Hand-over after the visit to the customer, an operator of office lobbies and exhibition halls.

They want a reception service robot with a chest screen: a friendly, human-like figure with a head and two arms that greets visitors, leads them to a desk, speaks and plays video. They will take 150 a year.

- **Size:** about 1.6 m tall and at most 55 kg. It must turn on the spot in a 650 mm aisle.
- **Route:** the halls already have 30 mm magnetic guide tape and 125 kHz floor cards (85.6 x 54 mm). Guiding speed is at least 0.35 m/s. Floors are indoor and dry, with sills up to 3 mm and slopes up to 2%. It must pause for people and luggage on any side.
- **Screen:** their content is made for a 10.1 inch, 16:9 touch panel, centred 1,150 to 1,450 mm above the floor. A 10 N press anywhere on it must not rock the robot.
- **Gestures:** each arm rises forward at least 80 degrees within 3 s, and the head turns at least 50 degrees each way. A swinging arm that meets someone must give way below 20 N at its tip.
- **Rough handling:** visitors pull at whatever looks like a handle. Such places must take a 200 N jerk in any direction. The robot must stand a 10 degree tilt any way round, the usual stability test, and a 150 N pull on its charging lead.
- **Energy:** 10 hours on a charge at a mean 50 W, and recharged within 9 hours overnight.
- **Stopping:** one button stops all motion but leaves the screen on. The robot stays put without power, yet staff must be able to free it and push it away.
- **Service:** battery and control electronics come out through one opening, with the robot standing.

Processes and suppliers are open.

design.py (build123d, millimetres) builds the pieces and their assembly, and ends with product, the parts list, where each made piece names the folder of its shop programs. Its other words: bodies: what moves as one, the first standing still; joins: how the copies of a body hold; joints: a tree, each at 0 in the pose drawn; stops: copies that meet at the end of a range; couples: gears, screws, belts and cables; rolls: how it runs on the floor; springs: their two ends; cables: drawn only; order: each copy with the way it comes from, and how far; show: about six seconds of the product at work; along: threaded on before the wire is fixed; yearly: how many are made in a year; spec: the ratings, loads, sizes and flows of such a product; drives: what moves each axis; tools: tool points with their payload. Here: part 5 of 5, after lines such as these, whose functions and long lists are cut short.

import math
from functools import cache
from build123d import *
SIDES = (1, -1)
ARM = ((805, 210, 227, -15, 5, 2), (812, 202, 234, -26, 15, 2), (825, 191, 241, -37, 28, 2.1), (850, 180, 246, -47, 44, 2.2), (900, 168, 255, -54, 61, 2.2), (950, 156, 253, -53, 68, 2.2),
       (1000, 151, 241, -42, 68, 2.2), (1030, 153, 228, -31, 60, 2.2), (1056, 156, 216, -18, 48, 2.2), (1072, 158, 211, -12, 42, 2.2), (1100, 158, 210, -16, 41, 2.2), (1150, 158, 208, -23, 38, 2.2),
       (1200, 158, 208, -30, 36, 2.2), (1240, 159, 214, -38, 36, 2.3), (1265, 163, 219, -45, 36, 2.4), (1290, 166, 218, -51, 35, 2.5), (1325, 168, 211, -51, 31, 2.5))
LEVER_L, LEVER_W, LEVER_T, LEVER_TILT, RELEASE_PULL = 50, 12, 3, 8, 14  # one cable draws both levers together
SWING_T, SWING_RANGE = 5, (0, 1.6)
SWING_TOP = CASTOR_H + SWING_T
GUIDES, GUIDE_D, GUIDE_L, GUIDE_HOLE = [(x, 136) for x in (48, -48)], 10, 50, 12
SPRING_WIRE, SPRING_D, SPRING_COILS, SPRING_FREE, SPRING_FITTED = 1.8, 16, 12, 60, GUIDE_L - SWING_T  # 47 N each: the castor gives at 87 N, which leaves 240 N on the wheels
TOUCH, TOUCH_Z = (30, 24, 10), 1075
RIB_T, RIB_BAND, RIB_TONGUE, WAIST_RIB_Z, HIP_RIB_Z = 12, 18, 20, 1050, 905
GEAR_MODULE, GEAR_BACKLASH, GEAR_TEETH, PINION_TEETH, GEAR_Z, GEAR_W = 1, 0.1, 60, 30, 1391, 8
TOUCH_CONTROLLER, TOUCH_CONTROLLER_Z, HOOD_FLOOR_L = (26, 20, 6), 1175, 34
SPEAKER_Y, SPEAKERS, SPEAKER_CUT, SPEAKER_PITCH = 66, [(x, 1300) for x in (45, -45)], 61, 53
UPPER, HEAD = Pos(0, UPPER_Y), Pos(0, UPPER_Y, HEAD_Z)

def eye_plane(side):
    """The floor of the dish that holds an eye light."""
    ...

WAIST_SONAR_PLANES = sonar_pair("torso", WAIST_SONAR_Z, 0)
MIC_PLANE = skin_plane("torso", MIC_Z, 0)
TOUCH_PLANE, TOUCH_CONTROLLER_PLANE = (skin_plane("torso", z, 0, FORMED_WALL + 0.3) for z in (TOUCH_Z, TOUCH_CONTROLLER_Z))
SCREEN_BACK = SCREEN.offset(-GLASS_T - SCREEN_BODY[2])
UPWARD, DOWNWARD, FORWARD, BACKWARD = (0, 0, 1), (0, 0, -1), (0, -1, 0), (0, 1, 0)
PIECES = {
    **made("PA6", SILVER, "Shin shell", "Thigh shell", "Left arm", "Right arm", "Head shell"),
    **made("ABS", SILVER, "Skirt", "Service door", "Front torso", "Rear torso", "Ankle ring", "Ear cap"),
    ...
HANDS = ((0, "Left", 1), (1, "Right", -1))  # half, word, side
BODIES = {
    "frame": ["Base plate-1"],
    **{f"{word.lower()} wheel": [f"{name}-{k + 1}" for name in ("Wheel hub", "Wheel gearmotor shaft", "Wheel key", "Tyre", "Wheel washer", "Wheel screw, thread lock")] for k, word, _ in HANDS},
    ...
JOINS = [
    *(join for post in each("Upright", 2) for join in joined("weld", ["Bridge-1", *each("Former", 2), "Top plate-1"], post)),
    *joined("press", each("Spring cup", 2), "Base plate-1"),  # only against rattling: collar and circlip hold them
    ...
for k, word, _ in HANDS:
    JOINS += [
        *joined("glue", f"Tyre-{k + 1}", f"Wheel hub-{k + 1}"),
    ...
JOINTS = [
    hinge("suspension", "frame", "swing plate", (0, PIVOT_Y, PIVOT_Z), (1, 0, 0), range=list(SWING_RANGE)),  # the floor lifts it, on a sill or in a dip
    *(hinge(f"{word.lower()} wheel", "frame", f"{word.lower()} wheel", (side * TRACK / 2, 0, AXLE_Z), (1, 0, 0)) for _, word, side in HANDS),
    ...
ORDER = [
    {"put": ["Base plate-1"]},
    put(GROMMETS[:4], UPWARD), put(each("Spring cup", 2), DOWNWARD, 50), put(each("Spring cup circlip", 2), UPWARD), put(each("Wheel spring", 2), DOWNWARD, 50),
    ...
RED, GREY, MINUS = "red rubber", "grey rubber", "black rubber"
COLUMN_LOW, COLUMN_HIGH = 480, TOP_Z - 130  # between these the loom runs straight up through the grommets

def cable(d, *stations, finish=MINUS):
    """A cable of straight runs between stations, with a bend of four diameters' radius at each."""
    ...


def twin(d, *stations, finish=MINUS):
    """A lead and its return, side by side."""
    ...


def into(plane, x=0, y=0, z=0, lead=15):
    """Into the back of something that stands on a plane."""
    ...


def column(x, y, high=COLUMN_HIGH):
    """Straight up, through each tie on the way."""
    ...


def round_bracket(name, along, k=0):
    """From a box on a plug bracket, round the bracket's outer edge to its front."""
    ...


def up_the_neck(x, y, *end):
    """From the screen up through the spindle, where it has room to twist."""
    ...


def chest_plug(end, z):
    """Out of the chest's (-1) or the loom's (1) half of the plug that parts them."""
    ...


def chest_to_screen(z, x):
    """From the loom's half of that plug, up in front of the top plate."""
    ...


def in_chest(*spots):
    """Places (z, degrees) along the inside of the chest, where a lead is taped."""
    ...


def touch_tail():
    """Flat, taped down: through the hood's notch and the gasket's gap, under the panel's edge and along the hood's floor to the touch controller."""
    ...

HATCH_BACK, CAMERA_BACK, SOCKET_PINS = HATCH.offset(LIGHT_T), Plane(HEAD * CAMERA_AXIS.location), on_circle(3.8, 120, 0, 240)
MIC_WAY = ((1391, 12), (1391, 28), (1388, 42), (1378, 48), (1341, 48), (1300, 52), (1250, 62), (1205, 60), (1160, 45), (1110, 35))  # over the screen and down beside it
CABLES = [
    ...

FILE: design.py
    cable(3, *round_bracket("Sonar controller", 25, 1), (130, -18, COLUMN_LOW - 50), (45, -18, COLUMN_LOW - 30), *column(2, -9.5, WAIST_RIB_Z + RIB_T + 1), *chest_plug(1, 1)[::-1]),
    # all that is bonded in the chest, to the chest's half of its plug
    cable(2, *into(TOUCH_PLANE, z=-TOUCH[2])[::-1], *chest_plug(-1, -2)[::-1], finish=GREY),
    *(cable(1.5, *into(plane, z=-17)[::-1], *chest_plug(-1, 3 + side)[::-1]) for side, plane in zip(SIDES, WAIST_SONAR_PLANES)),
    touch_tail(),
    cable(2.5, *into(TOUCH_CONTROLLER_PLANE, z=-TOUCH_CONTROLLER[2])[::-1], *chest_plug(-1, 9)[::-1], finish=GREY),
    *twin(1, *into(MIC_PLANE, z=-7, lead=6)[::-1], *in_chest(*MIC_WAY), *chest_plug(-1, 15)[::-1]),
    # what the screen computer feeds: touch glass and microphone by the other half of the chest plug, speakers, camera and eye lights
    cable(2.5, *chest_to_screen(9, 22), finish=GREY), *twin(1, *chest_to_screen(15, 30)),
    *(lead for x, z in SPEAKERS for lead in twin(1.5, *into(SCREEN_BACK, 0.4 * x, 5)[::-1], (0.2 * x, 0, z), (0.2 * x, SPEAKER_Y - 26, z), (0.5 * x, SPEAKER_Y - 26, z))),
    cable(3, *up_the_neck(0, -3, *into(CAMERA_BACK, z=-20, lead=25)), finish=GREY),
    *(lead for side in SIDES for lead in twin(1.5, *up_the_neck(side * 3, 2, *into(Plane(HEAD * eye_plane(side).location), lead=30)))),
]

product = {
    "name": "Reception service robot with chest screen",
    "yearly": 150,
    "pieces": PIECES,
    "bodies": BODIES,
    "joins": JOINS,
    "joints": JOINTS,
    "couples": [{"follows": "neck pinion", "drive": "neck", "ratio": -GEAR_TEETH / PINION_TEETH, "between": ["Neck pinion-1", "Neck gear-1"]},
                *({"follows": f"{word.lower()} brake lever", "drive": "brake release", "ratio": LEVER_TILT / RELEASE_PULL, "cable": True} for _, word, _ in HANDS)],
    # Shoulders and neck have hard stops too: a pin in a slot of the beam, just beyond each end of the range.
    "stops": [{"joint": "suspension", "at": at, "between": ["Swing plate-1", copy]} for at, copy in zip(SWING_RANGE, ("Guide screw, thread lock-1", "Spring cup-1"))],
    "springs": [{"copy": f"Wheel spring-{k + 1}", "from": ["swing plate", [x, y, SWING_TOP]], "to": ["frame", [x, y, SWING_TOP + SPRING_FITTED]]} for k, (x, y) in enumerate(GUIDES)],
    "drives": [
        *({"joint": f"{word.lower()} wheel", "by": [f"Wheel gearmotor-{k + 1}", f"Wheel gearmotor shaft-{k + 1}"], "rated": 8, "peak": 12, "speed": 360, "brake": True} for k, word, _ in HANDS),
        *({"joint": f"{word.lower()} shoulder", "by": [f"Arm gearmotor-{k + 1}", f"Arm gearmotor shaft-{k + 1}"], "rated": 6, "peak": 6, "speed": 42} for k, word, _ in HANDS),  # the clutch slips at that
        {"joint": "neck", "by": ["Neck servo-1", "Neck servo output-1"], "rated": 1.2, "peak": 3, "speed": 60},
    ],
    "tools": [{"on": f"{word} arm-1", "at": [side * (ARM[0][1] + ARM[0][2]) / 2, (ARM[0][3] + ARM[0][4]) / 2, ARM[0][0]], "payload_kg": 0} for _, word, side in HANDS],
    "rolls": {"along": list(FORWARD), "wheels": [["left wheel", "Tyre-1"], ["right wheel", "Tyre-2"], ["front castor wheel", "Castor tyre-1"], ["rear castor wheel", "Castor tyre-2"]]},
    # Rails: the battery gives 25.9 V (29.4 V charged), 15 A and 24 A peak, through the 25 A fuse and the main relay. The main switch carries only that relay's coil, behind the 2 A fuse.
    #   Leads of 3.5 mm have 2.5 mm2 and bear the 25 A. Each thinner branch starts at a fuse of its own: those of 2.8 mm have 1.5 mm2, those of 2.5 mm have 1 mm2.
    #   Logic rail, 25.9 V, 2 A, fused 5 A: the controller board, whose first converter gives 5 V to the controller, sensors and receiver.
    #   Motor rail, 25.9 V, 10 A, 19 A peak: behind the stop relay, fused 7.5 A to each wheel driver and to the board. The stop button's first contact and the board's transistor lie in series with the relay's coil.
    #     The second contact goes to an input of the board, which then stops the drivers by their own lines, and sees a welded relay by the rail's voltage.
    #   Screen rail, 12 V, 5 A: from the converter (2.5 A in, fused 5 A) to the screen computer, which feeds touch controller, speakers, microphone, camera and eye lights.
    # Wheel motors (3.8 A, 6 A peak): each on its brushless driver, by a phase and Hall cable; speed, direction and brake come from the board.
    # Wheel brakes (0.2 A): each on its driver's brake output. Their springs close them whenever the motor rail is dead: 5 N m at each wheel.
    #   The knob on the hatch frees both without power, for wheeling the robot. Each lever's switch then opens its coil's circuit, and the driver won't run.
    # Arm motors (0.8 A, 2.5 A peak): the board's two DRV8871 bridges on the motor rail. Potentiometer and two limit switches: the arm's plug.
    # Neck servo: the servo plug, whose 5 V, 2 A comes from the board's second converter, on the motor rail. Tape, card, sonar, remote and screen: serial plugs. Touch sensor: an input.
    # The charge socket feeds the battery's charge plug with 3 A through the diode, which leaves its pins dead, and its 5 A fuse; the third pin tells the board not to drive.
    # The deck is wired on the bench and parts from the robot at the two loom plugs, the two motor plugs and the battery's load plug, all at the door. The door's leads unplug at the diode.
    # The chest, with touch glass and microphone, parts at its plug. At the hatch the switch's leads pull off, the stop button's contacts unclip, and the release cable unhooks.
    "cables": CABLES,
    "order": ORDER,
    "show": [
        {"move": {"roll": 500}, "seconds": 1.6},
        {"move": {"neck": 45, "left shoulder": 75}, "seconds": 1.6},
        {"light": True, "seconds": 0.5},
        {"move": {"neck": -45, "left shoulder": 0, "right shoulder": 75}, "seconds": 1.8},
        {"move": {"neck": 0, "right shoulder": 0, "roll": 800}, "seconds": 1.6},
    ],
    "spec": {"grams": 48000, "size": [None, None, 1600], "volts": 25.9, "watts": 50, "run_hours": 10},
}
